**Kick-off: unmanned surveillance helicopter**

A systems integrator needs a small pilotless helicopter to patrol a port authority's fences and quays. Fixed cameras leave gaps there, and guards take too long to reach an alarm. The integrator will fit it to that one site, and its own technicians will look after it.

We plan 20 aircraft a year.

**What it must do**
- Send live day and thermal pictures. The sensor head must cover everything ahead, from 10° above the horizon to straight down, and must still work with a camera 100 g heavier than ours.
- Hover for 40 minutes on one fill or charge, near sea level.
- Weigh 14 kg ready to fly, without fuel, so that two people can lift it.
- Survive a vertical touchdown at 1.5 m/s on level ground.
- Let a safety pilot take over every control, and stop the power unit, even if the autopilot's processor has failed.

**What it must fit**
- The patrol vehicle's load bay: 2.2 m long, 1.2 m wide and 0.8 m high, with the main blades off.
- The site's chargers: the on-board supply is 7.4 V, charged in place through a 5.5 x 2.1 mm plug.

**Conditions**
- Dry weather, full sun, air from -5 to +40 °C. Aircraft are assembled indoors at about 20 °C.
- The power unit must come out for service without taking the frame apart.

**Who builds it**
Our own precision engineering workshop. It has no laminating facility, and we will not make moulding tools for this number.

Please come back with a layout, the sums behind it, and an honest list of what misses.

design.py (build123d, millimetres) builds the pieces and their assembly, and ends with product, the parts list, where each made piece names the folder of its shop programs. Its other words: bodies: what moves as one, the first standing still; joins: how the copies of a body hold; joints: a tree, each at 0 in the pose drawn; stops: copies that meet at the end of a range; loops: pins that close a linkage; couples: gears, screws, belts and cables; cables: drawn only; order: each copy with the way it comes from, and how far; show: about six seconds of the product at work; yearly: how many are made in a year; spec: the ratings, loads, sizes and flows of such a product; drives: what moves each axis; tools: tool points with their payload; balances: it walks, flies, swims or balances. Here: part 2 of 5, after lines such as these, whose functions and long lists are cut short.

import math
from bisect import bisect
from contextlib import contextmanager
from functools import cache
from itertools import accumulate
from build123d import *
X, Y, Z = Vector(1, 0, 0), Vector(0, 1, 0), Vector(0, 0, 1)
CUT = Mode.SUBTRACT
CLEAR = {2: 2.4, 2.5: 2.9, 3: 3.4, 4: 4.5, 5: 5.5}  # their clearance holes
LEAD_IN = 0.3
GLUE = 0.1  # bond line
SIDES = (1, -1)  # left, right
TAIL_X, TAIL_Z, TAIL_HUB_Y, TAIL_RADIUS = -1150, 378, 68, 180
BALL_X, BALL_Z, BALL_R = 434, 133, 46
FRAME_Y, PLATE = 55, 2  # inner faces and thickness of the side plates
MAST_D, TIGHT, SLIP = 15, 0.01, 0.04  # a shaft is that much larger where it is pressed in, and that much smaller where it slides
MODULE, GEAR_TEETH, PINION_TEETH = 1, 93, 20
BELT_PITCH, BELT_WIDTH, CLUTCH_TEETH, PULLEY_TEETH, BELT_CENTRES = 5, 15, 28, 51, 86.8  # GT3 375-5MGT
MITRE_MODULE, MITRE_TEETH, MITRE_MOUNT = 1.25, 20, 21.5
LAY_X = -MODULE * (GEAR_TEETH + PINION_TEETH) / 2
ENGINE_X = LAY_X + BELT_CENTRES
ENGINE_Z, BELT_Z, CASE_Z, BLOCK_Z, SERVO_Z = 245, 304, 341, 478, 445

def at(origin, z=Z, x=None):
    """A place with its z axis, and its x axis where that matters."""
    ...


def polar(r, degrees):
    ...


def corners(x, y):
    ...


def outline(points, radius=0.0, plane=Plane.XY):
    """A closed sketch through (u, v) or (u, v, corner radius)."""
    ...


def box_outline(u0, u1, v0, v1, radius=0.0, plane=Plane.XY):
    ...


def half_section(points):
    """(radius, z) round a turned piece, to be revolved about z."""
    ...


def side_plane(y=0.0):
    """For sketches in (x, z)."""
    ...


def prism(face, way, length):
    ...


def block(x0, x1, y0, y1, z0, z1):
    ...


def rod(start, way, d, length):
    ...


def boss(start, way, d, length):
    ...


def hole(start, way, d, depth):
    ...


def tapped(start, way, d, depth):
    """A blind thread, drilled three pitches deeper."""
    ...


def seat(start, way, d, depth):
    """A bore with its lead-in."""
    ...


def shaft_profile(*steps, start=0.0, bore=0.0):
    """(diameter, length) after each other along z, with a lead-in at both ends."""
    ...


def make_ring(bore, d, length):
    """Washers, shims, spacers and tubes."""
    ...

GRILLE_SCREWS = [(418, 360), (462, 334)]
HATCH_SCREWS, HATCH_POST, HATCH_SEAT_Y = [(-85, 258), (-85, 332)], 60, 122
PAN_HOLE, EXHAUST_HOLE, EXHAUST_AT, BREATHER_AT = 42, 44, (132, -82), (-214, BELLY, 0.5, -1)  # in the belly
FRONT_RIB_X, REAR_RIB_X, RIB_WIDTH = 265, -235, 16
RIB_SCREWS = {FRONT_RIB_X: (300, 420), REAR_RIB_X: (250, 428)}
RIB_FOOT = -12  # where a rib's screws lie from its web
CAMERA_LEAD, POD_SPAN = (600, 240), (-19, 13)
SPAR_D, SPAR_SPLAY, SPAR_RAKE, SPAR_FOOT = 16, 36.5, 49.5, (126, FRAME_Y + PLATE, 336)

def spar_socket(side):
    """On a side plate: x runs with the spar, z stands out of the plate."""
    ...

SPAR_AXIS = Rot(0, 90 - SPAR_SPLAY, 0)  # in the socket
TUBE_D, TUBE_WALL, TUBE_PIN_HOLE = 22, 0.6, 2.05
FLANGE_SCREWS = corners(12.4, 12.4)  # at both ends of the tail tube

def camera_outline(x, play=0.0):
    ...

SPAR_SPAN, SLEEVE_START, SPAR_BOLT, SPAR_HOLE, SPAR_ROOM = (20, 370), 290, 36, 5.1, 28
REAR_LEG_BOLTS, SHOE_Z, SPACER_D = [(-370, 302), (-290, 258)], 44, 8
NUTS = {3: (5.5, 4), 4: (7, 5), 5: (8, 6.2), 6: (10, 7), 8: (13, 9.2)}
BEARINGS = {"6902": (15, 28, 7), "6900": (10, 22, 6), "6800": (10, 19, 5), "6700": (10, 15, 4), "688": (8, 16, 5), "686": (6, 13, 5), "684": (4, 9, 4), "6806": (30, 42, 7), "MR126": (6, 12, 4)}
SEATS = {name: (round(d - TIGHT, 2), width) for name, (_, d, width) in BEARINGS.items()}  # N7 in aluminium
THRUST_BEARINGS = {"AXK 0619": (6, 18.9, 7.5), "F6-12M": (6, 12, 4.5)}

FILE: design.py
@cache
def make_shoulder_screw(d, shoulder, thread, length):
    r, high = {6: (5, 4.5), 8: (6.5, 5.5)}.get(d, (d * 0.85, d * 0.6))  # ISO 7379
    with BuildPart() as p:
        revolve(half_section([(0, -shoulder - length), (thread / 2, -shoulder - length), (thread / 2, -shoulder), (d / 2 - 0.02, -shoulder), (d / 2 - 0.02, 0), (r, 0), (r, high), (0, high)]), Axis.Z)
        with BuildSketch(Plane.XY.offset(high)):
            RegularPolygon(d * 0.33, 6)
        extrude(amount=-d * 0.4, mode=CUT)
    return p.part


@cache
def make_nut(d):
    flats, high = NUTS[d]
    with BuildPart() as p:
        with BuildSketch():
            RegularPolygon(flats / 2, 6, major_radius=False)
        extrude(amount=0.7 * high)
        boss((0, 0, 0), Z, flats * 0.9, high)
        hole((0, 0, 0), Z, d, high)
    return p.part


@cache
def make_pin(d, length, start=0.0):
    """Dowels, set screws and threaded rod."""
    with BuildPart() as p:
        revolve(half_section(shaft_profile((d, length), start=start)), Axis.Z)
    return p.part


def make_bearing_ring(name, outer):
    bore, d, width = BEARINGS[name]
    race = bore + 0.32 * (d - bore)
    return make_ring(race + 0.5, d, width) if outer else make_ring(bore, race, width)


def make_thrust_race(name, on_shaft):
    bore, d, width = THRUST_BEARINGS[name]
    return make_ring(bore, d - 0.2, width * 0.7) if on_shaft else make_ring(bore + 0.2, d, width * 0.3)


@cache
def make_o_ring(bore, cord):
    with BuildPart() as p:
        Torus((bore + cord) / 2, cord / 2)
    return p.part


@cache
def make_eye_bolt():
    with BuildPart() as p:
        boss((0, 0, -6), Z, 4, 6)
        boss((0, 0, 0), Z, 9, 3)
        with Locations(Pos(0, 0, 9.5) * Rot(0, 90, 35)):
            Torus(6, 1.4)
    return p.part


LINK_BALL, BALL_STAND, BALL_NECK, LINK_SHANK, LINK_THREAD = 5, 4.5, 3.2, 13, 8


@cache
def make_link_ball():
    with BuildPart() as p:
        Sphere(LINK_BALL / 2)
        revolve(half_section([(0, -BALL_STAND), (2, -BALL_STAND), (2, -3.8), (1.5, -2.8), (1.5, BALL_NECK), (0, BALL_NECK)]), Axis.Z)
        hole((0, 0, -BALL_STAND), Z, 2.1, 10)
    return p.part


@cache
def make_link_end():
    with BuildPart() as p:
        Cylinder(4, 2.2)
        add(block(0, 6, -2, 2, -1.1, 1.1))
        boss((4.5, 0, 0), X, 4.4, LINK_SHANK - 4.5)
        Sphere(LINK_BALL / 2 + 0.03, mode=CUT)
        hole((LINK_SHANK, 0, 0), -X, 2.5, LINK_THREAD)
    return p.part


@cache
def make_swash_ball():
    with BuildPart() as p:  # GE15 C, inner ring
        Sphere(11)
        Box(30, 30, 12, mode=Mode.INTERSECT)
        Cylinder(MAST_D / 2, 12, mode=CUT)
    return p.part


@cache
def make_swash_race():
    with BuildPart() as p:  # GE15 C, outer ring
        Cylinder(13, 9)
        Sphere(11.03, mode=CUT)
    return p.part


@cache
def make_mitre_gear(bore):
    """The apex of the pitch cone is the origin; the gear lies below it."""
    r, m, face = MITRE_MODULE * MITRE_TEETH / 2, MITRE_MODULE, 5
    cone = r * math.sqrt(2)
    back = Plane((r, 0, -r), (0, 1, 0), (-1, 0, 1))  # square to the pitch cone; v runs down into the root
    flank = [(0.94 * m, 1.4 * m), (0.88 * m, 0.55 * m), (0.735 * m, 0), (0.54 * m, -0.5 * m), (0.29 * m, -m)]
    tooth = outline([*flank, *((-u, v) for u, v in flank[::-1])], plane=back)
    small, root = 1 - face / cone, (r - 0.89 * m, -r - 0.89 * m)
    with BuildPart() as p:
        front = (root[0] * small, root[1] * small)
        revolve(half_section([(bore / 2, -MITRE_MOUNT), (bore / 2 + 1.1, -MITRE_MOUNT), (bore / 2 + 1.1, 0.5 - MITRE_MOUNT), (9, 0.5 - MITRE_MOUNT), (9, root[1] - 1.2), (root[0] - 1.2, root[1] - 1.2), root, front, (front[0] - 0.5, front[1] - 0.5), (bore / 2, front[1] - 0.5)]), Axis.Z)
        with PolarLocations(0, MITRE_TEETH):
            add(Solid.make_loft([tooth.outer_wire(), tooth.outer_wire().scale(small, about=(0, 0, 0))], ruled=True))
        hole((-10, 0, -MITRE_PIN), X, 2.5, 20)
    return p.part


MITRE_PIN, MITRE_FRONT = 17.7, 10.3  # cross pin and front face, from the apex

# Standard 40 x 20 servo, holes 48 x 10. The origin lies on the output axis, under the flange.
SERVO_CASE, SERVO_HOLES = (-30, 10, -10, 10), [(x, y) for x in (-34, 14) for y in (-5, 5)]
HORN_TOP, HORN_HOLES = 15.5, (20, 12)


@cache
def make_servo():
    with BuildPart() as p:
        extrude(box_outline(*SERVO_CASE, 1.5, Plane.XY.offset(-27)), 36.5)
        extrude(box_outline(-37.5, 17.5, -9.5, 9.5, 1.5), 2.5)
        boss((0, 0, 9), Z, 13, 2.5)
        hole((0, 0, 4), Z, 6.05, 8)
        for x, y in SERVO_HOLES:
            hole((x, y, 0), Z, 3.4, 3)
    return p.part


def spline(play):
    """The servo's 25 teeth."""
    return outline([polar((3, 2.7)[k % 2] + play, 7.2 * k) for k in range(50)], plane=Plane.XY.offset(12))


@cache
def make_servo_horn():
    with BuildPart() as p:
        extrude(outline([(-6, -7, 5.5), (HORN_HOLES[0] + 3, -2.8, 2.5), (HORN_HOLES[0] + 3, 2.8, 2.5), (-6, 7, 5.5)], plane=Plane.XY.offset(12)), HORN_TOP - 12)
        extrude(spline(0.02), 2, dir=Z, mode=CUT)
        hole((0, 0, 12), Z, 3.2, 4)
        for r in HORN_HOLES:
            hole((r, 0, 12), Z, 2, 4)
    return p.part


@cache
def make_servo_output():
    with BuildPart() as p:
        boss((0, 0, 4), Z, 6, 7.9)
        add(prism(spline(0), Z, 2.1).moved(Pos(0, 0, -0.1)))
        hole((0, 0, 14), -Z, 3, 6)
    return p.part


# The engine's origin is the middle of its mounting face
# It is a saw's engine, whose starter and timing are made to run clockwise as seen from the clutch, that is from above; so its nut has a left-hand thread.
ENGINE_BOLTS, PORT, PORT_BOLTS = corners(20, 20), (58, 32, -40), (-15, 15)
CRANKCASE_R, BARREL_D, COOLING_FIN = 34, 50, (34, 31, 14)  # round a 44 mm bore and a 33 mm stroke; a fin's half width, half height and corner radius
FAN_Z, CLUTCH_Z, CLUTCH_HUB, DRAW = 12, 36, 41, 0.5  # each journal ends that much short of its hub, so that the nut clamps the stack
CRANK_KEY, KEY_SEATS = (3, 16), [(6, FAN_Z + 4), (5, CLUTCH_Z + 4)]  # DIN 6885; the journal's radius and where the key begins
STARTER_Z, STARTER_HANDLE_Y = -105, 107


def keyway(r, z0, z1, high):
    """Along +x of a journal of that radius: it is 1.8 deep in the shaft."""
    return block(r - 1.8, r - 1.8 + high, -CRANK_KEY[0] / 2, CRANK_KEY[0] / 2, z0, z1)


@cache
def make_crank_key():
    with BuildPart() as p:
        add(keyway(1.8, 0, CRANK_KEY[1], CRANK_KEY[0]))
    return p.part


@cache
def make_engine():
    (x, y, z), (wide, high, corner) = PORT, COOLING_FIN
    with BuildPart() as p:
        extrude(box_outline(-27, 27, -27, 27, 7, Plane.XY.offset(-12)), 12)
        revolve(half_section([(0, -82), (20, -82), (CRANKCASE_R, -68), (CRANKCASE_R, -14), (20, -12), (17, 0), (17, 3), (0, 3)]), Axis.Z)
        boss((20, 0, z), X, BARREL_D, 92)
        for fin in range(83, 112, 5):
            extrude(box_outline(-wide, wide, z - high, z + high, corner, Plane.YZ.offset(fin)), 2)
        add(block(x - 20, x + 20, -y, y, z - 12, z + 12))
        boss((112, 0, z), X, 17, 30)
        hole((0, 0, -82), Z, 12.06, 85)
        for side in SIDES:
            hole((x, y * side, z), -Y * side, 13, 14)
            for dx in PORT_BOLTS:
                hole((x + dx, y * side, z), -Y * side, 5, 12)
        for bolt in ENGINE_BOLTS:
            hole((*bolt, 0), -Z, 5, 11)
    return p.part


@cache
def make_crankshaft():
    fan, hub = CLUTCH_Z - DRAW, CLUTCH_Z + CLUTCH_HUB - DRAW
    with BuildPart() as p:
        revolve(half_section([(0, -94), (15, -94), (15, -82.1), (6, -82.1), (6, 3.1), (8, 3.1), (8, FAN_Z), (6, FAN_Z), (6, fan), (5, fan), (5, hub), (4, hub), (4, 88), (0, 88)]), Axis.Z)
        add([keyway(r, z, z + CRANK_KEY[1], 3) for r, z in KEY_SEATS], mode=CUT)
    return p.part


@cache
def make_starter():
    """Its pawls catch the cup on the crankshaft; the handle lies in a window of the belly hatch, and is pulled out to the left."""
    with BuildPart() as p:
        revolve(half_section([(0, -114), (38, -114, 4), (42, -92, 4), (22, -82), (17, -82), (17, -96), (0, -96)]), Axis.Z)
        boss((0, 30, STARTER_Z), Y, 10, STARTER_HANDLE_Y - 30)
        boss((-28, STARTER_HANDLE_Y, STARTER_Z), X, 14, 56)
    return p.part


@cache
def make_fan():
    with BuildPart() as p:
        revolve(half_section([(6, 0), (48, 0), (48, 4), (22, 8), (14, CLUTCH_Z - FAN_Z), (6, CLUTCH_Z - FAN_Z)]), Axis.Z)
        with PolarLocations(0, 12):
            add(prism(outline([(30, 0), (46, 9), (45, 11), (29, 2)], plane=Plane.XY.offset(2)), Z, 19))
        add(keyway(KEY_SEATS[0][0], 0, CLUTCH_Z - FAN_Z, 3.2), mode=CUT)
    return p.part


def pulley_d(teeth):
    return teeth * BELT_PITCH / math.pi - 1.14  # 5MGT


GROOVE_DEPTH, GROOVE_R, GROOVE_TIP, GROOVE_FLARE = 2, 1.5, 0.5, 12  # 5MGT: round root, flared flanks, rounded tips


def pulley_outline(teeth, plane=Plane.XY):
    rim, flare = pulley_d(teeth) / 2, math.radians(GROOVE_FLARE)
    root = GROOVE_R * math.tan(math.pi / 4 - flare / 2) + 0.02
    mouth = root + GROOVE_DEPTH * math.tan(flare)
    half = [(complex(math.sqrt(rim ** 2 - mouth ** 2), -mouth), GROOVE_TIP), (complex(rim - GROOVE_DEPTH, -root), GROOVE_R)]
    groove = [*half, *((q.conjugate(), r) for q, r in half[::-1])]
    return outline([(w.real, w.imag, r) for k in range(teeth) for q, r in groove for w in [q * complex(*polar(1, 360 * k / teeth))]], plane=plane)


@cache
def make_clutch_shoes():
    with BuildPart() as p:
        revolve(half_section([(5, 0), (27, 0), (27, 13), (8, 13), (8, CLUTCH_HUB), (5, CLUTCH_HUB)]), Axis.Z)
        add(keyway(KEY_SEATS[1][0], 0, CLUTCH_HUB, 3.2), mode=CUT)
        for side in SIDES:
            add(block(12 * side - 1.5, 12 * side + 1.5, -8 if side > 0 else -30, 30 if side > 0 else 8, 0, 13), mode=CUT)
    return p.part


CLUTCH_FLANGE = (25, 1.5)  # radius and thickness, on each side of the belt


@cache
def make_clutch_drum():
    low, (flange, t) = BELT_Z - ENGINE_Z - CLUTCH_Z, CLUTCH_FLANGE
    with BuildPart() as p:
        revolve(half_section([(27, 1), (29.5, 1), (29.5, 16), (17, 18), (17, low - t), (flange, low - t), (flange, low), (10, low), (10, low + 16), (flange, low + 16), (flange, low + 16 + t), (8, low + 16 + t), (8, 14), (27, 14)]), Axis.Z)
        add(prism(pulley_outline(CLUTCH_TEETH, Plane.XY.offset(low)), Z, 16).cut(rod((0, 0, low), Z, 18, 16)))
    return p.part


BELT_BACK, BELT_TOOTH, FREE_TEETH = 1.9, (3, 1.9), 11  # 5MGT, 3.8 thick in all; a tooth's width and height


@cache
def make_belt():
    big, small = pulley_d(PULLEY_TEETH) / 2, pulley_d(CLUTCH_TEETH) / 2
    angle = math.degrees(math.acos((big - small) / BELT_CENTRES))
    run = lambda more: (Vector(*polar(big + more, angle)), Vector(*polar(small + more, angle)) + X * BELT_CENTRES)

    def loop(more):
        a, b = run(more)
        c, d = Vector(b.X, -b.Y), Vector(a.X, -a.Y)
        return Face(Wire([Edge.make_line(a, b), Edge.make_three_point_arc(b, (BELT_CENTRES + small + more, 0), c), Edge.make_line(c, d), Edge.make_three_point_arc(d, (-big - more, 0), a)]))
    (start, end), (wide, high) = run(0), BELT_TOOTH
    tooth = outline([(-wide / 2, 1), (-wide / 2, -high, 1.4), (wide / 2, -high, 1.4), (wide / 2, 1)], plane=Plane((start + end) / 2, end - start, Z))
    with BuildPart() as p:  # the teeth that lie in the pulleys are left out
        extrude(loop(BELT_BACK), BELT_WIDTH, dir=Z)
        extrude(loop(0.01), BELT_WIDTH, dir=Z, mode=CUT)
        teeth = [prism(tooth, Z, BELT_WIDTH).moved(Pos((end - start).normalized() * BELT_PITCH * (k - FREE_TEETH // 2))) for k in range(FREE_TEETH)]
        add([*teeth, *(t.mirror(Plane.XZ) for t in teeth)])
    return p.part


THROTTLE_AT, THROTTLE_LEVER = (0, 29, 14), 16  # from the inlet port, with y outward


@cache
def make_carburettor():
    with BuildPart() as p:
        add(block(-21, 21, 0, 6, -12, 12))
        boss((0, 0, 0), Y, 20, 16)
        add(block(-10, 10, 15, 43, -16, THROTTLE_AT[2]))
        boss((0, 43, -2), Y, 20, 10)
        boss((0, 53, -2), Y, 21, 22)
        boss((-18, 29, -10), X, 4, 9)
        hole((0, 0, 0), Y, 13, 75)
        hole((*THROTTLE_AT[:2], -12), Z, 4.05, 27)
        for x in PORT_BOLTS:
            hole((x, 0, 0), Y, CLEAR[5], 6)
    return p.part


@cache
def make_throttle():
    with BuildPart() as p:
        boss((0, 0, -26), Z, 4, 28)
        extrude(outline([(-5, -5, 4.5), (THROTTLE_LEVER + 3, -3, 2.8), (THROTTLE_LEVER + 3, 3, 2.8), (-5, 5, 4.5)], plane=Plane.XY.offset(1)), 4)
        hole((THROTTLE_LEVER, 0, 1), Z, 2, 4)
    return p.part


SILENCER_D, SILENCER_Y, SHIELD_GAP = 54, 50, 4  # its axis, from the exhaust port
STUB_SPAN, STUB_D = (88, 152), 14.5  # its mouth lies lower than all of the belly
SILENCER_OUTLET = (EXHAUST_AT[0] - ENGINE_X - PORT[0], EXHAUST_AT[1] + PORT[1])


@cache
def make_silencer():
    with BuildPart() as p:
        revolve(outline([(-62, 0), (-62, SILENCER_D / 2, 12), (62, SILENCER_D / 2, 12), (62, 0)]).moved(Pos(0, -SILENCER_Y, 0)), Axis((0, -SILENCER_Y, 0), X))
        add(block(-21, 21, -40, 0, -11, 11))
        boss((*SILENCER_OUTLET, -10), -Z, 12, 55)
        boss((*SILENCER_OUTLET, STUB_SPAN[1] - ENGINE_Z - PORT[2]), Z, STUB_D + 1.5, 3)  # the stub is screwed tight against this collar
        shield = make_ring(SILENCER_D + 2 * SHIELD_GAP, SILENCER_D + 2 * SHIELD_GAP + 1.6, 132).moved(at((-66, -SILENCER_Y, 0), X))
        add(shield & block(-66, 66, -100, 10 - SILENCER_Y, -40, 26))  # keeps its glow off the shell
        revolve(outline([(-61, 0), (-61, SILENCER_D / 2 - 1, 11), (61, SILENCER_D / 2 - 1, 11), (61, 0)]).moved(Pos(0, -SILENCER_Y, 0)), Axis((0, -SILENCER_Y, 0), X), mode=CUT)
        hole((0, 0, 0), -Y, 13, 45)
        hole((*SILENCER_OUTLET, -10), -Z, 10, 55)
        for dx in PORT_BOLTS:
            boss((dx, 0, 0), -Y, 11, SILENCER_Y + SILENCER_D / 2 + SHIELD_GAP + 0.8)
            hole((dx, 0, 0), -Y, CLEAR[5], 90)
            hole((dx, -30, 0), -Y, 9, 60)
    return p.part


TANK, TANK_X, TANK_NECK = (152, 96, 88), -130, -35
TANK_SPACERS = [(TANK_X + dx, 194) for dx in (-48, 48)]
TANK_Z, FEED_AT = TANK_SPACERS[0][1] + SPACER_D / 2, (20, 20)
TANK_NIPPLES = {"fill": (5, -6), "breather": (-7, 0), "sender": (5, 6)}  # in its closed stopper


@cache
def make_tank():
    long, wide, high = TANK
    with BuildPart() as p:
        extrude(box_outline(-long / 2, long / 2, 0, high, 14, side_plane()), wide / 2, both=True)
        extrude(box_outline(1.2 - long / 2, long / 2 - 1.2, 1.2, high - 1.2, 13, side_plane()), wide / 2 - 1.2, both=True, mode=CUT)
        boss((TANK_NECK, 0, high - 1), Z, 28, 13)
        for name, (x, y) in TANK_NIPPLES.items():
            boss((TANK_NECK + x, y, high), Z, 4, 20)
            if name != "sender":
                hole((TANK_NECK + x, y, high - 2), Z, 2.5, 22)
        boss((long / 2 - 2, *FEED_AT), X, 4, 12)
        hole((long / 2 - 2, *FEED_AT), X, 2.5, 12)
    return p.part


def strap(points, wide):
    """A band 1 thick round (u, v, radius) corners."""
    with BuildPart() as p:
        inner = outline(points)
        extrude(Face(inner.outer_wire().offset_2d(1)), wide / 2, both=True)
        extrude(inner, wide / 2, both=True, mode=CUT)
    return p.part


@cache
def make_tank_strap():
    a, b, low = TANK[0] / 2, TANK_SPACERS[1][0] - TANK_X, -SPACER_D
    return strap([(-a, TANK[2], 14), (-a, 3, 14), (-b - 1, low, 4), (b + 1, low, 4), (a, 3, 14), (a, TANK[2], 14)], 14)


BATTERY, BATTERY_PAD, SHEET = (138, 47, 48), 2, 1.5


@cache
def make_battery_strap():
    half, top = BATTERY[1] / 2, BATTERY_PAD + BATTERY[2]
    return strap([(u, v, 0.2) for u, v in ((-half, -SHEET), (half, -SHEET), (half, top), (-half, top))], 16)


@cache
def make_case(long, wide, high):
    """The battery, the radios and the like, lying on z = 0."""
    with BuildPart() as p:
        extrude(box_outline(-long / 2, long / 2, -wide / 2, wide / 2, 3), high)
        chamfer(p.edges().group_by(Axis.Z)[-1], 1)
    return p.part


ISOLATOR = 15


@cache
def make_isolator():
    with BuildPart() as p:
        revolve(half_section([(0, 0), (5, 0), (5, 3), (4, ISOLATOR / 2), (5, ISOLATOR - 3), (5, ISOLATOR), (0, ISOLATOR)]), Axis.Z)
        hole((0, 0, 0), Z, 3, 6)
        hole((0, 0, ISOLATOR), -Z, 3, 6)
    return p.part


@cache
def make_hex_spacer():
    with BuildPart() as p:
        with BuildSketch():
            RegularPolygon(2.75, 6, major_radius=False)
        extrude(amount=POWER_STAND)
        hole((0, 0, 0), Z, 3, POWER_STAND)
    return p.part


ACTUATOR_BOLTS, OUTPUT_BOLTS, OUTPUT_FACE = [polar(14.8, a) for a in range(45, 360, 90)], [polar(7.5, a) for a in range(0, 360, 120)], 5.5


@cache
def make_actuator():
    with BuildPart() as p:
        boss((0, 0, -18), Z, 36, 18)
        hole((0, 0, -18), Z, 10.05, 18)
        for bolt in ACTUATOR_BOLTS:
            hole((*bolt, 0), -Z, 3, 7)
    return p.part


@cache
def make_actuator_output():
    with BuildPart() as p:
        revolve(half_section([(3, -18), (5, -18), (5, 0.1), (11, 0.1), (11, OUTPUT_FACE), (3, OUTPUT_FACE)]), Axis.Z)
        for bolt in OUTPUT_BOLTS:
            hole((*bolt, OUTPUT_FACE), -Z, 3, 5)
    return p.part


@cache
def make_slip_ring():
    with BuildPart() as p:
        revolve(half_section([(3.03, 0), (12, 0), (12, 2), (6.2, 2), (6.2, 18), (0, 18), (0, 14), (3.03, 14)]), Axis.Z)
    return p.part


SENSOR_WINDOWS, SENSOR_FRONT = [(-7, 20, 43), (15, 11, 41.5)], 33  # z, diameter and x of each window's face: the thermal camera's, then the day camera's


@cache
def make_sensor_camera():
    with BuildPart() as p:
        add(block(19, SENSOR_FRONT, -13, 13, -18, 22))
        for z, d, x in SENSOR_WINDOWS:
            boss((SENSOR_FRONT, 0, z), X, d - 3.4, x - SENSOR_FRONT - 2)
    return p.part


@cache
def make_nose_camera():
    with BuildPart() as p:
        extrude(camera_outline(-6), 21)
        loft([box_outline(inset - 17, 10 - inset, inset - 23, 23 - inset, 7 - inset, Plane.YZ.offset(x)) for x, inset in ((POD_SPAN[1] + GLUE, 0), (20, 0), (23, 3))], ruled=True)  # its bezel
        revolve(outline([(23, 0), (23, 7.5), (25, 7), (25, 5.5), (24, 5.5), (25, 0)]).moved(Pos(0, -4, 0)), Axis((0, -4, 0), X))
    return p.part


@cache
def make_led():
    with BuildPart() as p:
        revolve(outline([(0, 0), (2.9, 0), (2.9, 1), (2.5, 1), (2.5, 8.6, 2.4), (0, 8.6)], plane=Plane.XZ), Axis.Z)
        add(block(-1.5, 1.5, -0.25, 0.25, -4, 0))
    return p.part


@cache
def make_jack():
    with BuildPart() as p:
        revolve(half_section([(0, -13), (3.25, -13), (3.25, -8), (4, -8), (4, 0), (5, 0), (5, 2), (2.8, 2), (2.8, -7), (0, -7)]), Axis.Z)
    return p.part


@cache
def make_fuel_coupling():
    with BuildPart() as p:
        revolve(half_section([(1.25, -20), (2, -20), (2, -12), (4, -12), (4, 0), (6.5, 0), (6.5, 3), (5, 3), (5, 14), (1.25, 14)]), Axis.Z)
    return p.part


@cache
def make_thin_nut():
    with BuildPart() as p:
        with BuildSketch():
            RegularPolygon(6.5, 6, major_radius=False)
        extrude(amount=4)
        hole((0, 0, 0), Z, 8, 4)
    return p.part


@cache
def make_switch():
    with BuildPart() as p:
        add(block(-10.5, 10.5, -7.5, 7.5, 0, 2))
        add(block(-9.5, 9.5, -6.35, 6.35, -11, 0))
        add(block(-3.9, 3.9, -2.4, 2.4, -17, -11))
        extrude(outline([(-8, 2), (8, 2), (8, 5), (-8, 2.2)], plane=side_plane()), 5, both=True)
    return p.part


# ---------------------------------------------------------------- frame
LOWER_TRAY, UPPER_TRAY, BRACKET_X = (372, 236.5), (302, 330), 65  # x and z of the trays' middles
CHANNEL_FLANGE, CHANNEL_HOLE = 18, 11
BATTERY_X, STRAP_XS = 337, (300, 375)
GIMBAL_MOUNTS, BOX_MOUNTS, BOX_X = corners(26, 33), corners(22, 16), 351
POWER_BOARD, POWER_HOLES, POWER_X, POWER_STAND, FUSE_AT = (84, 92), corners(38, 42), 250, 15, (19, -31)
SWASH_R = 45  # of the lower ring's balls
SIDE_SERVO_X = -SWASH_R / 2 - HORN_HOLES[0] + 2
THROTTLE_SERVO, CHARGE_SOCKET = (225, 255), (-85, 348)  # the same hole in the right plate takes the fuel coupling
SOCKET_BOLTS, SOCKET_FLANGE, BULKHEAD = [(x, y) for x in (2, 62) for y in (-18.5, 18.5)], 6, (9, 4, 8)  # the bulkhead's chords, braces and thickness
CASE_LUGS, BLOCK_SCREWS = (-30, 30), (-3, 13)
LUG, LUG_XS, LUG_SCREWS, LUG_Y, BELT_SLIDE = (24, 12, 12), (-47.5, 88), (-7.5, 7.5), 48.5, 2  # the engine mount hangs under four lugs, and slides in slots to tension the belt
FIREWALL_X, FIREWALL_Z, FIREWALL_H, SHELF_Z, SHELF = -31, 256, 132, 290, (56, 28)  # the shelf's length and half width
FIREWALL_NOTCHES = [(SHELF_Z - 4 * SHEET, 31), (BELT_Z - 6, 43)]  # foot and half width: beside the shelf, and round pulley and belt
CASE_H, BLOCK_H, MOUNT_H, SPACER_THREAD, MAST_PILOT = 20, 12, 8, 10, 24
PLATE_EDGE = [(-382, 291), (-298, 243), (-178, 183), (-48, 183), (-18, 236), (482, 236), (482, 333), (452, 345), (422, 370), (270, 434), (100, 470), (24, 494), (-14, 494), (-90, 467), (-254, 438), (-382, 316)]
PLATE_WINDOWS = [[(-352, 312), (-290, 276), (-260, 270), (-260, 402)], [(-226, 228), (-178, 208), (-99, 208), (-99, 316), (-226, 316)], [(-226, 330), (-99, 330), (-99, 448), (-226, 426)],
                 [(-71, 208), (-55, 208), (-55, 336), (-71, 336)], [(-24, 272), (121, 272), (90, 312), (90, 336), (-24, 336)],
                 [(-71, 366), (92, 366), (92, 420), (-71, 420)], [(4, 434), (62, 434), (62, 464), (4, 464)],
                 [(108, 366), (150, 362), (240, 358), (240, 424), (108, 452)], [(200, 280), (240, 280), (240, 324), (172, 336)], [(274, 264), (466, 264), (466, 324), (274, 324)], [(274, 356), (380, 356), (380, 374), (274, 418)]]
# Channels between the plates: length, holes (x, y, d), windows (x0, x1, y0, y1), and the x of the screws in each flange.
CHANNELS = {
    "lower": (216, [(BALL_X - LOWER_TRAY[0], 0, 42), *((BALL_X - LOWER_TRAY[0] + x, y, CLEAR[3]) for x, y in GIMBAL_MOUNTS)],
              [(x - LOWER_TRAY[0] - 9, x - LOWER_TRAY[0] + 9, y - 2.5, y + 2.5) for x in STRAP_XS for y in (-25, 25)] + [(-58, -12, -16, 16)], (-88, 98)),
    "upper": (204, [*((POWER_X - UPPER_TRAY[0] + x, y, CLEAR[3]) for x, y in POWER_HOLES), *((BOX_X - UPPER_TRAY[0] + x, y, CLEAR[3]) for x, y in BOX_MOUNTS)], [(-80, -24, -24, 24), (-9, 5, -31, 31)], (-76, 88)),
    "bracket": (34, [(y, HORN_HOLES[0] - 2 + x, CLEAR[3]) for x, y in SERVO_HOLES], [(-10.3, 10.3, HORN_HOLES[0] - 32.3, HORN_HOLES[0] + 8.3)], (-9, 9)),
    "firewall": (FIREWALL_H, [(TANK_Z + FEED_AT[1] - FIREWALL_Z, FEED_AT[0], 8)], [(z - FIREWALL_Z, FIREWALL_H, -half, half) for z, half in FIREWALL_NOTCHES], (-38, 6, 56)),
}
CHANNEL_PLACES = {"lower": Pos(LOWER_TRAY[0], 0, LOWER_TRAY[1]), "upper": Pos(UPPER_TRAY[0], 0, UPPER_TRAY[1]), "bracket": at((BRACKET_X, 0, SERVO_Z), X, Z),
                  "firewall": at((FIREWALL_X, 0, FIREWALL_Z), -X, Z)}


def in_plate(place, x, y):
    point = (place * Pos(x, y, 0)).position
    return point.X, point.Z


def channel_screws(name):
    return [in_plate(CHANNEL_PLACES[name] * Pos(0, 0, CHANNEL_HOLE), x, 0) for x in CHANNELS[name][3]]


def socket_bolts():
    return [in_plate(spar_socket(1), x, y) for x, y in SOCKET_BOLTS]

def rib_screws(x):
    return [(x + RIB_FOOT, z) for z in RIB_SCREWS[x]]


CASE_SCREWS = [(x, CASE_Z + CASE_H / 2) for x in CASE_LUGS]
BEARING_BLOCK_SCREWS = [(x, BLOCK_Z + BLOCK_H / 2) for x in BLOCK_SCREWS]
ENGINE_LUG_SCREWS = [(ENGINE_X + x + dx, ENGINE_Z + MOUNT_H + LUG[2] / 2) for x in LUG_XS for dx in LUG_SCREWS]


@cache
def make_side_plate():
    with BuildPart() as p:
        extrude(outline(PLATE_EDGE, 8), PLATE)
        for window in PLATE_WINDOWS:
            extrude(outline(window, 6), PLATE, dir=Z, mode=CUT)
        for x, z in ((SIDE_SERVO_X, SERVO_Z), THROTTLE_SERVO):
            add(block(x + SERVO_CASE[0] - 0.3, x + SERVO_CASE[1] + 0.3, z - 10.3, z + 10.3, 0, PLATE), mode=CUT)
            add([rod((x + u, z + v, 0), Z, CLEAR[3], PLATE) for u, v in SERVO_HOLES], mode=CUT)
        hole((*CHARGE_SOCKET, 0), Z, 8.2, PLATE)
        large = [*CASE_SCREWS, *BEARING_BLOCK_SCREWS, *ENGINE_LUG_SCREWS, *TANK_SPACERS, *REAR_LEG_BOLTS, *HATCH_SCREWS, *socket_bolts(), *rib_screws(FRONT_RIB_X), *rib_screws(REAR_RIB_X)]
        small = [*GRILLE_SCREWS, *(q for name in CHANNELS for q in channel_screws(name))]
        add([rod((*q, 0), Z, CLEAR[d], PLATE) for d, points in ((4, large), (3, small)) for q in points], mode=CUT)
    return p.part


@cache
def make_channel(name):
    length, holes, windows, screws = CHANNELS[name]
    y, t = FRAME_Y, SHEET
    with BuildPart() as p:
        extrude(outline([(-y, CHANNEL_FLANGE), (-y, 0, 2 * t), (y, 0, 2 * t), (y, CHANNEL_FLANGE), (y - t, CHANNEL_FLANGE), (y - t, t, t), (t - y, t, t), (t - y, CHANNEL_FLANGE)], plane=Plane.YZ), length / 2, both=True)
        add([rod((u, v, 0), Z, d, t) for u, v, d in holes], mode=CUT)
        add([block(*window, 0, t) for window in windows], mode=CUT)
        add([rod((x, -y, CHANNEL_HOLE), Y, CLEAR[3], 2 * y) for x in screws], mode=CUT)
    return p.part


@cache
def make_firewall():
    """Parts the tank from the engine and braces the plates under the gear case; its shelf shields the tank from the layshaft, and leaves 11 mm under it, through which the belt goes on."""
    top, t = SHELF_Z - FIREWALL_Z, SHEET
    with BuildPart() as p:
        add(make_channel("firewall"))
        extrude(outline([(top - 4 * t, 0), (top, 0, 2 * t), (top, SHELF[0]), (top - t, SHELF[0]), (top - t, t, t), (top - 4 * t, t)], plane=side_plane()), SHELF[1], both=True)
    return p.part


@cache
def make_grommet():
    with BuildPart() as p:
        revolve(half_section([(2.6, -1.5), (5.25, -1.5), (5.25, 0), (4, 0), (4, SHEET), (5.25, SHEET), (5.25, SHEET + 1.5), (2.6, SHEET + 1.5)]), Axis.Z)
    return p.part


@cache
def make_spacer(length):
    with BuildPart() as p:
        revolve(half_section(shaft_profile((SPACER_D, length))), Axis.Z)
        tapped((0, 0, 0), Z, 4, SPACER_THREAD)
        tapped((0, 0, length), -Z, 4, SPACER_THREAD)
    return p.part


@cache
def make_leg_socket():
    axis = Plane(SPAR_AXIS)
    on_axis = lambda along, across: (axis.z_dir.X * along - axis.z_dir.Z * across, axis.z_dir.Z * along + axis.z_dir.X * across)
    mouth, t = 65, SOCKET_FLANGE
    with BuildPart() as p:
        extrude(outline([(-4, 0), (68, 0), (68, t), (-4, t)], plane=side_plane()), 24, both=True)
        extrude(outline([(-4, 0), (68, 0), (68, t), (52, t, 6.3), (*on_axis(55, -13), 6.3), on_axis(mouth, -13), on_axis(mouth, 13), (*on_axis(15, 13), 8), (4, t, 6.3), (-4, t)], plane=side_plane()), 13, both=True)
        seat(axis.z_dir * mouth, -axis.z_dir, SPAR_D + 0.05, mouth - SPAR_SPAN[0] + 0.6)
        hole(axis.z_dir * SPAR_BOLT - Y * 14, Y, SPAR_HOLE, 28)
        for bolt in SOCKET_BOLTS:
            hole((*bolt, 0), Z, CLEAR[4], t)
    return p.part


@cache
def make_leg_bulkhead():
    """Between the upper and lower bolts of the two leg sockets: it takes the shear between the side plates when one foot lands first. x runs from bolt to bolt."""
    a, y, (chord, brace, t) = math.dist(SOCKET_BOLTS[1], SOCKET_BOLTS[2]) / 2, FRAME_Y, BULKHEAD
    inner, slope = a - chord / 2, a / y
    half = brace / 2 * math.hypot(1, slope)
    with BuildPart() as p:
        extrude(box_outline(-a - chord / 2, a + chord / 2, -y, y), t / 2, both=True)
        for side in SIDES:
            extrude(outline([(half * side, 0), (inner * side, (half - inner) / slope), (inner * side, (inner - half) / slope)], 4.2), t, both=True, mode=CUT)
            extrude(outline([(0, half / slope * side, 4.2), (a - half, y * side), (half - a, y * side)]), t, both=True, mode=CUT)
            for x in (-a, a):
                tapped((x, y * side, 0), -Y * side, 4, SPACER_THREAD)
    return p.part


@cache
def make_leg_spar():
    with BuildPart() as p:
        boss((0, 0, SPAR_SPAN[0]), Z, SPAR_D, SPAR_SPAN[1] - SPAR_SPAN[0])
        hole((0, -SPAR_D, SPAR_BOLT), Y, SPAR_HOLE, 2 * SPAR_D)
    return p.part


GUIDE_X, GUIDE_SCREWS, GUIDE_KEYHOLE = -51, (-6, 6), 15
PICKUP, PICKUP_X, PICKUP_FOOT, PICKUP_SCREWS = (12, 10, 9), -15, 3, (-16, -24)  # on the bearing block; the screws lie so far from its face
SLIPPER_BORE, SLIPPER_WAIST, SLIPPER_D, SLIPPER_GAP, SLIPPER_LENGTH = 3.1, 4.6, 7.5, 5.6, 8.6


@cache
def make_bearing_block():
    with BuildPart() as p:
        half = [(20, FRAME_Y, 1), (-10, FRAME_Y, 1), (-10, 24, 6), (-22, 11, 6), (GUIDE_X, 11, 1)]
        extrude(outline([*half, *((x, -y, r) for x, y, r in half[::-1])]), BLOCK_H)
        seat((0, 0, BLOCK_H), -Z, *SEATS["6902"])
        hole((0, 0, 0), Z, MAST_PILOT, BLOCK_H)
        for side in SIDES:
            extrude(box_outline(-4, 14, side * 30 - 10, side * 30 + 10, 5), BLOCK_H, mode=CUT)
            for x in BLOCK_SCREWS:
                tapped((x, side * FRAME_Y, BLOCK_H / 2), -Y * side, 4, 10)
        for y in GUIDE_SCREWS:
            tapped((GUIDE_X, y, BLOCK_H / 2), X, 3, 8)
        for x in PICKUP_SCREWS:
            tapped((PICKUP_X + x, 0, BLOCK_H), -Z, 3, 7)
    return p.part


@cache
def make_speed_pickup():
    long, wide, high = PICKUP
    with BuildPart() as p:
        extrude(box_outline(-long, 0, -wide / 2, wide / 2, 1), high)
        extrude(box_outline(PICKUP_SCREWS[-1] - 4, 0, -wide / 2, wide / 2, 1), PICKUP_FOOT)
        for x in PICKUP_SCREWS:
            hole((x, 0, 0), Z, CLEAR[3], PICKUP_FOOT)
    return p.part


@cache
def make_swash_guide():
    """Flat on z = 0; y runs up from its screws."""
    with BuildPart() as p:
        extrude(outline([(-11, -6), (11, -6), (11, 8), (6.5, 24), (5.5, 106), (-5.5, 106), (-6.5, 24), (-11, 8)], 2), 4)
        extrude(box_outline(-SLIPPER_WAIST / 2 - 0.05, SLIPPER_WAIST / 2 + 0.05, GUIDE_KEYHOLE, 98, 2.3), 4, mode=CUT)
        hole((0, GUIDE_KEYHOLE, 0), Z, SLIPPER_D + 0.5, 4)  # lets the slipper in
        for x in GUIDE_SCREWS:
            hole((x, 0, 0), Z, CLEAR[3], 4)
    return p.part


@cache
def make_guide_slipper():
    half = [(SLIPPER_WAIST / 2, SLIPPER_GAP / 2), (SLIPPER_D / 2, SLIPPER_GAP / 2), (SLIPPER_D / 2, SLIPPER_LENGTH / 2), (SLIPPER_BORE / 2, SLIPPER_LENGTH / 2)]
    with BuildPart() as p:  # takes the wear between the swashplate's steel pin and the alloy guide
        revolve(half_section([*half, *((r, -z) for r, z in half[::-1])]), Axis.Z)
    return p.part


SHROUD_SCREWS, MOUNT_HALF, MOUNT_BOLTS = corners(28, 49.5), FRAME_Y - 1, [(x, LUG_Y * side) for x in LUG_XS for side in SIDES]


@cache
def make_engine_lug():
    """Its origin is on the axis of the engine mount's screw, in the lug's underside; the side plate lies toward +y."""
    face = FRAME_Y - LUG_Y
    with BuildPart() as p:
        extrude(box_outline(-LUG[0] / 2, LUG[0] / 2, face - LUG[1], face, 1), LUG[2])
        hole((0, 0, 0), Z, 5, LUG[2])
        for x in LUG_SCREWS:
            hole((x, face, LUG[2] / 2), -Y, 4, LUG[1])
    return p.part


@cache
def make_engine_mount():
    half = [(LUG_XS[0] - 9, MOUNT_HALF, 3), (LUG_XS[1] + 9, MOUNT_HALF, 3), (LUG_XS[1] + 9, 41, 3), (55, 41, 6.5)]
    with BuildPart() as p:
        extrude(outline([*half, *((x, -y, r) for x, y, r in half[::-1])]), MOUNT_H, dir=Z)
        extrude(box_outline(-49, 49, -38, 38, 8, Plane.XY.offset(4)), MOUNT_H, mode=CUT)
        seat((0, 0, 4), -Z, 34.05, 4)
        for bolt in ENGINE_BOLTS:
            hole((*bolt, 0), Z, CLEAR[5], 4)
        for screw in SHROUD_SCREWS:
            hole((*screw, 0), Z, 3, MOUNT_H)
        for x, y in MOUNT_BOLTS:
            r = CLEAR[5] / 2
            extrude(box_outline(x - r - BELT_SLIDE, x + r + BELT_SLIDE, y - r, y + r, 2.7), MOUNT_H, mode=CUT)
    return p.part


@cache
def make_fan_shroud():
    """Stands on the engine mount; its duct blows down over the cylinder into the belly hatch's."""
    with BuildPart() as p:
        boss((0, 0, 0), Z, 106, 29)
        extrude(outline([(30, 0), (60, 0), (60, -12), (118, -12), (118, 3, 10), (70, 29, 20), (30, 29)], plane=side_plane()), 36, both=True)
        for x, y in SHROUD_SCREWS:
            extrude(box_outline(min(x, x * 0.7) - 4.5, max(x, x * 0.7) + 4.5, min(y, y * 0.7) - 4.5, max(y, y * 0.7) + 4.5, 4), 3)
            hole((x, y, 0), Z, CLEAR[3], 3)
        hole((0, 0, 0), Z, 102, 27)
        extrude(outline([(30, -1), (57, -1), (57, 2), (62, 2), (62, -13), (116, -13), (116, 1.8, 8), (69.5, 27, 18), (30, 27)], plane=side_plane()), 34, both=True, mode=CUT)
        hole((0, 0, 0), Z, 76, 30)
    return p.part


# ---------------------------------------------------------------- main drive
# The case hangs open side down; its origin is on the mast, in the joint face.
APEX_Z, TUBE_FLANGE = TAIL_Z - CASE_Z, MITRE_MOUNT + 5  # the face that takes the tail tube's end carrier lies that far from a gear apex
TOWER_H, COVER_T, GEAR_Z, GEAR_FACE = 60, 3, 4, 10
COVER_SCREWS, COVER_DOWELS = [(x, y * side) for x, y in ((50, 22), (-21, 50), (-78, 16)) for side in SIDES], [(21, 50), (21, -50)]
SPIGOT = 28
ANVIL_HOLE = 13.5  # over the layshaft: an anvil backs the top bearing's inner ring, and later the shaft's end, while they are pressed; a plug then closes it
BOSS_D, BOSS_H, MAST_TUBE_SCREWS = 50, 37, [polar(20, a) for a in range(45, 360, 90)]


def case_outline():
    half = [(56, 26, 6), (37, 42, 8.5), (37, FRAME_Y, 1), (-37, FRAME_Y, 1), (-37, 42, 8.5), (-57, 21, 8.5), (LAY_X - TUBE_FLANGE, 21, 2)]
    return outline([*half, *((x, -y, r) for x, y, r in half[::-1])])


@cache
def make_gear_case():
    mast, top = SEATS["6902"], SEATS["688"]
    with BuildPart() as p:
        extrude(case_outline(), CASE_H, dir=Z)
        extrude(box_outline(LAY_X - TUBE_FLANGE, LAY_X + 18, -21, 21, 2), TOWER_H)
        boss((0, 0, 0), Z, BOSS_D, BOSS_H)
        hole((0, 0, 0), Z, 98, CASE_H - 3)
        extrude(box_outline(LAY_X - 17, LAY_X + 15, -15.5, 15.5, 6.5), TOWER_H - 8, mode=CUT)
        hole((0, 0, 0), Z, 29, 27)
        hole((0, 0, 27), Z, *mast)
        hole((0, 0, 0), Z, MAST_PILOT, BOSS_H)
        for screw in MAST_TUBE_SCREWS:
            tapped((*screw, BOSS_H), -Z, 4, 9)
        seat((LAY_X, 0, TOWER_H - 8), Z, *top)
        hole((LAY_X, 0, TOWER_H), -Z, ANVIL_HOLE, 8)
        seat((LAY_X - TUBE_FLANGE, 0, APEX_Z), X, SPIGOT, 14)
        for y, z in FLANGE_SCREWS:
            tapped((LAY_X - TUBE_FLANGE, y, APEX_Z + z), X, 3, 6)
        for screw in COVER_SCREWS:
            tapped((*screw, 0), Z, 3, 7)
        for dowel in COVER_DOWELS:
            hole((*dowel, 0), Z, 3 - TIGHT, 7.6)
        for side in SIDES:
            for x in CASE_LUGS:
                tapped((x, side * FRAME_Y, CASE_H / 2), -Y * side, 4, 9)
    return p.part


@cache
def make_case_plug():
    """A rubber cap whose hollow shank is squeezed in the anvil hole; the underside of its head is z = 0."""
    r, squeeze, deep, lead = ANVIL_HOLE / 2, 0.4, 2.5, 0.6
    with BuildPart() as p:
        revolve(half_section([(0, 0), (5, 0), (5, -deep), (r + squeeze - lead, -deep), (r + squeeze, lead - deep), (r + squeeze, 0), (8.5, 0), (8.5, 1.5), (0, 1.5)]), Axis.Z)
    return p.part


@cache
def make_case_cover():
    d, width = SEATS["6900"]
    with BuildPart() as p:
        extrude(case_outline(), COVER_T, dir=-Z)
        boss((LAY_X, 0, 0), -Z, 28, 12)
        seat((LAY_X, 0, 0), -Z, d, width)
        seat((LAY_X, 0, -12), Z, d, 4)
        hole((LAY_X, 0, 0), -Z, 19, 12)
        for screw in COVER_SCREWS:
            hole((*screw, 0), -Z, CLEAR[3], COVER_T)
        for dowel in COVER_DOWELS:
            hole((*dowel, 0), -Z, 3.05, COVER_T)
    return p.part


BACKLASH = 0.1


def gear_outline(teeth, plane):
    """Involute teeth at 20 degrees, one of them on +x."""
    pitch = MODULE * teeth / 2
    base, root, tip = pitch * math.cos(math.radians(20)), pitch - 1.25 * MODULE, pitch + MODULE
    involute = lambda r: math.sqrt(max((r / base) ** 2 - 1, 0)) - math.acos(min(base / r, 1))
    half = lambda r: math.degrees((math.pi * MODULE - BACKLASH) / 4 / pitch + involute(pitch) - involute(r))
    edges = []
    for k in range(teeth):
        on = lambda r, way, k=k: polar(r, 360 * k / teeth + way * half(r))
        edges += [Edge.make_three_point_arc(on(root, -1), on(pitch, -1), on(tip, -1)), Edge.make_line(on(tip, -1), on(tip, 1)),
                  Edge.make_three_point_arc(on(tip, 1), on(pitch, 1), on(root, 1)), Edge.make_line(on(root, 1), on(root, -1, k + 1))]
    return plane * Face(Wire(edges))


GEAR_PIN_Z, GEAR_RIM, GEAR_WEB_Z = 20.5, 42, GEAR_Z + 6  # 355 N on a tooth is 80 MPa at its root and, with the engine's shocks, 970 MPa on its flank, so the teeth are hardened
GEAR_PROFILE = [(MAST_D / 2, GEAR_Z), (MODULE * (GEAR_TEETH / 2 + 1), GEAR_Z), (MODULE * (GEAR_TEETH / 2 + 1), GEAR_Z + GEAR_FACE), (12, GEAR_Z + GEAR_FACE), (12, 26.5), (9.5, 26.5), (9.5, 27), (MAST_D / 2, 27)]


@cache
def make_main_gear():
    with BuildPart() as p:
        revolve(half_section(GEAR_PROFILE), Axis.Z)
        add(prism(gear_outline(GEAR_TEETH, Plane.XY), Z, 30), mode=Mode.INTERSECT)
        revolve(half_section([(12, 0), (GEAR_RIM, 0), (GEAR_RIM, GEAR_WEB_Z), (12, GEAR_WEB_Z)]), Axis.Z, mode=CUT)
        with PolarLocations(0, 5):
            add(prism(outline([(17, -7, 5.2), (33.5, -19, 5.2), (42, 0, 30), (33.5, 19, 5.2), (17, 7, 5.2)]), Z, 20), mode=CUT)
        hole((-13, 0, GEAR_PIN_Z), X, 5, 26)
    return p.part


PULLEY_H, FREEWHEEL = 16, (10, 30, 9)  # CSK10
FREEWHEEL_Z = BELT_Z + 3.5
PINION = (2, APEX_Z - MITRE_MOUNT)
LAYSHAFT_START, LAYSHAFT_THREAD = FREEWHEEL_Z + 0.5 - CASE_Z, 12
JOURNALS = [(10.008, LAYSHAFT_START, 0), (8.008, PINION[1], TOWER_H - 3)]  # m5 seats: diameter, from and to


def layshaft_profile(stock=0.0):
    low, high = ((d + stock, end - start) for d, start, end in JOURNALS)
    return shaft_profile(low, (13.5, PINION[0]), (MODULE * (PINION_TEETH + 2), PINION[1] - PINION[0]), high, start=LAYSHAFT_START)


@cache
def make_layshaft():
    with BuildPart() as p:
        revolve(half_section(layshaft_profile()), Axis.Z)
        add(prism(gear_outline(PINION_TEETH, Plane.XY.offset(-50)), Z, 120), mode=Mode.INTERSECT)
        tapped((0, 0, LAYSHAFT_START), Z, 6, LAYSHAFT_THREAD)
        hole((-5, 0, APEX_Z - MITRE_PIN), X, 2.5, 10)
    return p.part


PULLEY_BORE = [(13, PULLEY_H), (13, 12.5), (FREEWHEEL[1] / 2 - 2 * TIGHT, 12.5), (FREEWHEEL[1] / 2 - 2 * TIGHT, LEAD_IN), (FREEWHEEL[1] / 2 + LEAD_IN, 0)]

PULLEY_HUB, PULLEY_RIM, PULLEY_WEB = 45, 69, 4  # a recess in each face lies between these diameters, and leaves the web


@cache
def make_pulley():
    with BuildPart() as p:
        extrude(pulley_outline(PULLEY_TEETH), PULLEY_H, dir=Z)
        revolve(half_section([(0, 0), (0, PULLEY_H), *PULLEY_BORE]), Axis.Z, mode=CUT)
        for z in (0, (PULLEY_H + PULLEY_WEB) / 2):
            revolve(box_outline(PULLEY_HUB / 2, PULLEY_RIM / 2, z, z + (PULLEY_H - PULLEY_WEB) / 2, plane=Plane.XZ), Axis.Z, mode=CUT)
    return p.part


SEAL_SLEEVE = (FREEWHEEL[0] + 0.05, 14, CASE_Z - BEARINGS["6900"][2] - FREEWHEEL_Z - FREEWHEEL[2])
COLLAR_D, COLLAR_MIDDLE = 26, 5.5
COLLAR_PROFILE = shaft_profile((19, 1), (COLLAR_D, 9), bore=MAST_D)
MAGNET, MAGNET_FLOOR = (4, 2), 10.5  # two in the mast collar pass the speed pickup, which so reads the rotor itself, also in autorotation
MAST_SPAN, HEAD_BOLT_Z, HEAD_BOLT = (CASE_Z + 3, 644), 628, (6, 25, 5, 9.5)  # ISO 7379: shoulder and thread, each with its length
# Only the foot is a press fit, for the gear and the lower bearing; the upper bearing, the swashplate's ball and the washout slip over the rest.
MAST_STEPS = [(MAST_D + TIGHT, MAST_SPAN[0], CASE_Z + 34.5), (MAST_D - SLIP, CASE_Z + 34.5, MAST_SPAN[1])]  # diameter, from and to
MAST_TUBE_H, MAST_FLANGE_T = BLOCK_Z - CASE_Z - BOSS_H, 4
MAST_TUBE_PROFILE = shaft_profile((MAST_PILOT - SLIP, 2.5), (BOSS_D, MAST_FLANGE_T), (26, MAST_TUBE_H - MAST_FLANGE_T), (MAST_PILOT - SLIP, 4), start=-2.5, bore=20)


@cache
def make_mast():
    with BuildPart() as p:
        revolve(half_section(shaft_profile(*((d, end - start) for d, start, end in MAST_STEPS), start=MAST_SPAN[0])), Axis.Z)
        hole((-10, 0, CASE_Z + GEAR_PIN_Z), X, 5, 20)
        hole((-10, 0, HEAD_BOLT_Z), X, HEAD_BOLT[0], 20)
    return p.part


@cache
def make_mast_tube():
    with BuildPart() as p:  # holds the upper mast bearing in line with the lower one, and takes the rotor's side load to the gear case
        revolve(half_section(MAST_TUBE_PROFILE), Axis.Z)
        for screw in MAST_TUBE_SCREWS:
            hole((*screw, 0), Z, CLEAR[4], MAST_FLANGE_T)
    return p.part


@cache
def make_mast_collar():
    with BuildPart() as p:
        revolve(half_section(COLLAR_PROFILE), Axis.Z)
        hole((-COLLAR_D / 2, 0, COLLAR_MIDDLE), X, 4, COLLAR_D)
        for side in SIDES:
            hole((0, MAGNET_FLOOR * side, COLLAR_MIDDLE), Y * side, MAGNET[0] + GLUE, COLLAR_D / 2)
    return p.part


# ---------------------------------------------------------------- tail drive
# Each end's mitre gear runs on a stub in a carrier of its own, and a shim under the carrier, chosen from 0.2 to 0.8, sets its mesh.
# The drive shaft floats 2 mm each way between the stubs, on a dog pin in a greased slot at each end, so that the boom's length does not reach the gears.
# It is 10 x 1 tube: the tail rotor rings on it at 33 Hz, midway between the main rotor's first and second orders. Its bearings sit on it with a weak retaining compound.
# With the left body half off, the boom unbolts; without its end carriers, the shaft draws out of the tube with its three supports.
SHAFT_D, SHAFT_BORE, TAIL_SHAFT_D = 10 - SLIP, 8, 6
TUBE_FRONT, TUBE_REAR = LAY_X - TUBE_FLANGE, TAIL_X + TUBE_FLANGE
CARRIER_T, TUBE_FLANGE_T, TUBE_STOP, TUBE_SLEEVE, TUBE_PLAY, TUBE_END_PIN = 2, 3, 6, 28, 0.2, 18
TUBE_LENGTH = TUBE_FRONT - TUBE_REAR - 2 * (TUBE_STOP + TUBE_PLAY)
SHAFT_SUPPORTS = [TUBE_FRONT + (TUBE_REAR - TUBE_FRONT) * k / 4 for k in (1, 2, 3)]
SEAT_R, SEAT_DEPTH, SOCKET_R = SEATS["688"][0] / 2, SEATS["688"][1], (TUBE_D + GLUE) / 2
THROAT_R, FLANGE_R = 10.5, 21
# At each end, z runs from the gear case's face into the tube.
MESH_SHIM, GEAR_SHIM, CARRIER_END = 0.5, (8.1, 10, 0.5), 13.5
GEAR_BACK = MITRE_MOUNT - TUBE_FLANGE
CARRIER_NOSE = GEAR_BACK + GEAR_SHIM[2]
CARRIER_SEAT = [(SEAT_R + LEAD_IN, 0), (SEAT_R, LEAD_IN), (SEAT_R, SEAT_DEPTH), (6.5, SEAT_DEPTH)]
CARRIER_STEPS = (SPIGOT - SLIP, MESH_SHIM - CARRIER_NOSE), (2 * FLANGE_R, CARRIER_T - MESH_SHIM), (2 * THROAT_R - SLIP, 3), (19.6, CARRIER_END - CARRIER_T - 3)
CARRIER_PROFILE = [*shaft_profile(*CARRIER_STEPS, start=CARRIER_NOSE)[1:-1], *((r, CARRIER_END - z) for r, z in CARRIER_SEAT), *((r, CARRIER_NOSE + z) for r, z in CARRIER_SEAT[::-1])]
STUB_JOURNAL = (8.008, MITRE_FRONT - TUBE_FLANGE, CARRIER_END + 0.05)  # m5: diameter, from and to
CUP_D, CUP_BORE, CUP_SPAN, CUP_DEPTH, DOG_SLOT = 14, 8, (15, 28), 10.5, (2.55, 9)  # the slot's width and depth
DOG_PIN, DOG_Z, SHAFT_FLOAT, SHAFT_PIN = 2.5, 23.5, 2, 10  # the shaft's own pins lie that far from its ends
PLUG_TIP, PLUG_STEPS = CUP_SPAN[1] - CUP_DEPTH + SHAFT_FLOAT, ((CUP_BORE - 0.1, 12), (9.9, 2), (SHAFT_BORE - GLUE, 20))
PLUG_PROFILE, SHAFT_END = shaft_profile(*PLUG_STEPS, start=PLUG_TIP), PLUG_TIP + PLUG_STEPS[0][1] + PLUG_STEPS[1][1]
DRIVE_SHAFT_LENGTH = TUBE_FRONT - TUBE_REAR - 2 * SHAFT_END
TUBE_END_PROFILE = [(THROAT_R, CARRIER_T + LEAD_IN), (THROAT_R + LEAD_IN, CARRIER_T), (FLANGE_R, CARRIER_T), (FLANGE_R, CARRIER_T + TUBE_FLANGE_T), (13, CARRIER_T + TUBE_FLANGE_T),
                    (13, TUBE_SLEEVE), (SOCKET_R + LEAD_IN, TUBE_SLEEVE), (SOCKET_R, TUBE_SLEEVE - LEAD_IN), (SOCKET_R, TUBE_STOP), (THROAT_R, TUBE_STOP)]
SUPPORT_R, SUPPORT_DEPTH = SEATS["6700"][0] / 2, SEATS["6700"][1]
SUPPORT_PROFILE = [*shaft_profile((TUBE_D - 2 * TUBE_WALL - 0.1, 12), bore=13)[1:], (6.5, SUPPORT_DEPTH), (SUPPORT_R, SUPPORT_DEPTH), (SUPPORT_R, LEAD_IN), (SUPPORT_R + LEAD_IN, 0)]
SUPPORT_RING, SUPPORT_GROOVE = (17, 2), (17.4, 6.5, 3)  # the O-ring that holds a support in the tube; diameter, start and width of its groove
TAIL_SERVO, CRADLE_PIN = (-850, 2, 353), -10
# A pin in the tube's left wall, flush inside, places and clocks each piece that is bonded on it.
TUBE_PINS = [TUBE_REAR + TUBE_END_PIN, TAIL_SERVO[0] + CRADLE_PIN, TUBE_FRONT - TUBE_END_PIN]
TUBE_START = TUBE_REAR + TUBE_STOP + TUBE_PLAY


@cache
def make_tube_end():
    with BuildPart() as p:
        revolve(half_section(TUBE_END_PROFILE), Axis.Z)
        hole((0, 0, TUBE_END_PIN), X, TUBE_PIN_HOLE, 15)
        for screw in FLANGE_SCREWS:
            hole((*screw, CARRIER_T), Z, CLEAR[3], TUBE_FLANGE_T)
    return p.part


@cache
def make_end_carrier():
    with BuildPart() as p:  # clamped between a tube end and its gear case
        revolve(half_section(CARRIER_PROFILE), Axis.Z)
        for screw in FLANGE_SCREWS:
            hole((*screw, 0), Z, CLEAR[3], CARRIER_T)
    return p.part


@cache
def make_mesh_shim():
    with BuildPart() as p:
        add(make_ring(SPIGOT + 0.2, 2 * FLANGE_R, MESH_SHIM))
        for screw in FLANGE_SCREWS:
            hole((*screw, 0), Z, CLEAR[3], MESH_SHIM)
    return p.part


def stub_profile(stock=0.0):
    d, start, end = STUB_JOURNAL
    return shaft_profile((d + stock, end - start), (10, CUP_SPAN[0] - end), (CUP_D, CUP_SPAN[1] - CUP_SPAN[0]), start=start)


@cache
def make_gear_stub():
    mouth, floor, (wide, deep) = CUP_SPAN[1], CUP_SPAN[1] - CUP_DEPTH, DOG_SLOT
    with BuildPart() as p:
        revolve(half_section(stub_profile()), Axis.Z)
        revolve(half_section([(0, floor - 0.3 * CUP_BORE), (CUP_BORE / 2, floor), (CUP_BORE / 2, mouth), (0, mouth)]), Axis.Z, mode=CUT)
        add(block(-CUP_D, CUP_D, -wide / 2, wide / 2, mouth - deep, mouth), mode=CUT)
        hole((-5, 0, MITRE_PIN - TUBE_FLANGE), X, 2.5, 10)
        add(Solid.make_cone(1.45, 0, 2.5, Plane.XY.offset(STUB_JOURNAL[1])), mode=CUT)  # centre for the tailstock
    return p.part


@cache
def make_shaft_plug():
    with BuildPart() as p:
        revolve(half_section(PLUG_PROFILE), Axis.Z)
        for z in (DOG_Z, SHAFT_END + SHAFT_PIN):
            hole((-5, 0, z), X, DOG_PIN, 10)
    return p.part


@cache
def make_tail_tube():
    with BuildPart() as p:
        add(make_ring(TUBE_D - 2 * TUBE_WALL, TUBE_D, TUBE_LENGTH))
        for x in TUBE_PINS:
            hole((0, 0, x - TUBE_START), X, TUBE_PIN_HOLE, TUBE_D)
    return p.part


@cache
def make_shaft_support():
    with BuildPart() as p:
        revolve(half_section(SUPPORT_PROFILE), Axis.Z)
        add(make_ring(SUPPORT_GROOVE[0], TUBE_D, SUPPORT_GROOVE[2]).moved(Pos(0, 0, SUPPORT_GROOVE[1])), mode=CUT)
    return p.part


@cache
def make_drive_shaft():
    with BuildPart() as p:
        boss((0, 0, 0), Z, SHAFT_D, DRIVE_SHAFT_LENGTH)
        hole((0, 0, 0), Z, SHAFT_BORE, DRIVE_SHAFT_LENGTH)
        for z in (SHAFT_PIN, DRIVE_SHAFT_LENGTH - SHAFT_PIN):
            hole((-5, 0, z), X, DOG_PIN, 10)
    return p.part


# The tail box's origin is the apex of its gears; its cover is on the left.
BOX_HALF, BOX_RIGHT, COVER_FACE = 17, -21, 28.5
BOX_SCREWS, GUIDE_PIN_Z = corners(13.3, 13.3), 13
CRANK_PIVOT, CRANK_ARM, SLIDER_Y = (16, 23), 18, 39


@cache
def make_tail_box():
    d, width = SEATS["686"]
    with BuildPart() as p:
        extrude(box_outline(-BOX_HALF, TUBE_FLANGE, -BOX_HALF, BOX_HALF, 1, side_plane(BOX_RIGHT)), BOX_HALF - BOX_RIGHT, dir=Y)
        seat((0, BOX_HALF, 0), -Y, 29, BOX_HALF + 14.5)
        seat((0, -14.5, 0), -Y, d, width)
        hole((0, 0, 0), -Y, 10, 30)
        seat((TUBE_FLANGE, 0, 0), -X, SPIGOT, TUBE_FLANGE - 4)
        for y, z in FLANGE_SCREWS:
            tapped((TUBE_FLANGE, y, z), -X, 3, 6)
        for x, z in BOX_SCREWS:
            tapped((x, BOX_HALF, z), -Y, 2.5, 6)
    return p.part


@cache
def make_tail_box_cover():
    d, width = SEATS["686"]
    with BuildPart() as p:
        extrude(box_outline(-BOX_HALF, 22, -BOX_HALF, BOX_HALF, 1, side_plane(BOX_HALF)), COVER_FACE - BOX_HALF, dir=Y)
        boss((0, BOX_HALF, 0), -Y, 28.95, 1.5)
        hole((0, 0, 0), Y, 20, MITRE_MOUNT)
        seat((0, MITRE_MOUNT, 0), Y, d, width)
        hole((0, 0, 0), Y, 10, 30)
        hole((0, 0, GUIDE_PIN_Z), Y, 3.05, 30)
        for x, z in BOX_SCREWS:
            hole((x, 0, z), Y, CLEAR[2.5], 30)
        tapped((CRANK_PIVOT[0] + 2.5, CRANK_PIVOT[1], -BOX_HALF), Z, 3, 5)
    return p.part


HUB_SOCKET, HUB_PIN = (4, 13), 9  # from the tail spindle
TAIL_SHAFT_SPAN = (HUB_SOCKET[0] - TAIL_HUB_Y, 19.5)
TAIL_SPACER = (TAIL_SHAFT_D + 0.1, 8, 24.7)  # takes the rotor's thrust from the gear to the right bearing


@cache
def make_tail_shaft():
    """z runs inboard, from the rotor."""
    start, end = TAIL_SHAFT_SPAN
    with BuildPart() as p:
        revolve(half_section(shaft_profile((TAIL_SHAFT_D, end - start), start=start)), Axis.Z)
        hole((-4, 0, -MITRE_PIN), X, 2.5, 8)
        hole((-4, 0, HUB_PIN - TAIL_HUB_Y), X, 2, 8)
    return p.part
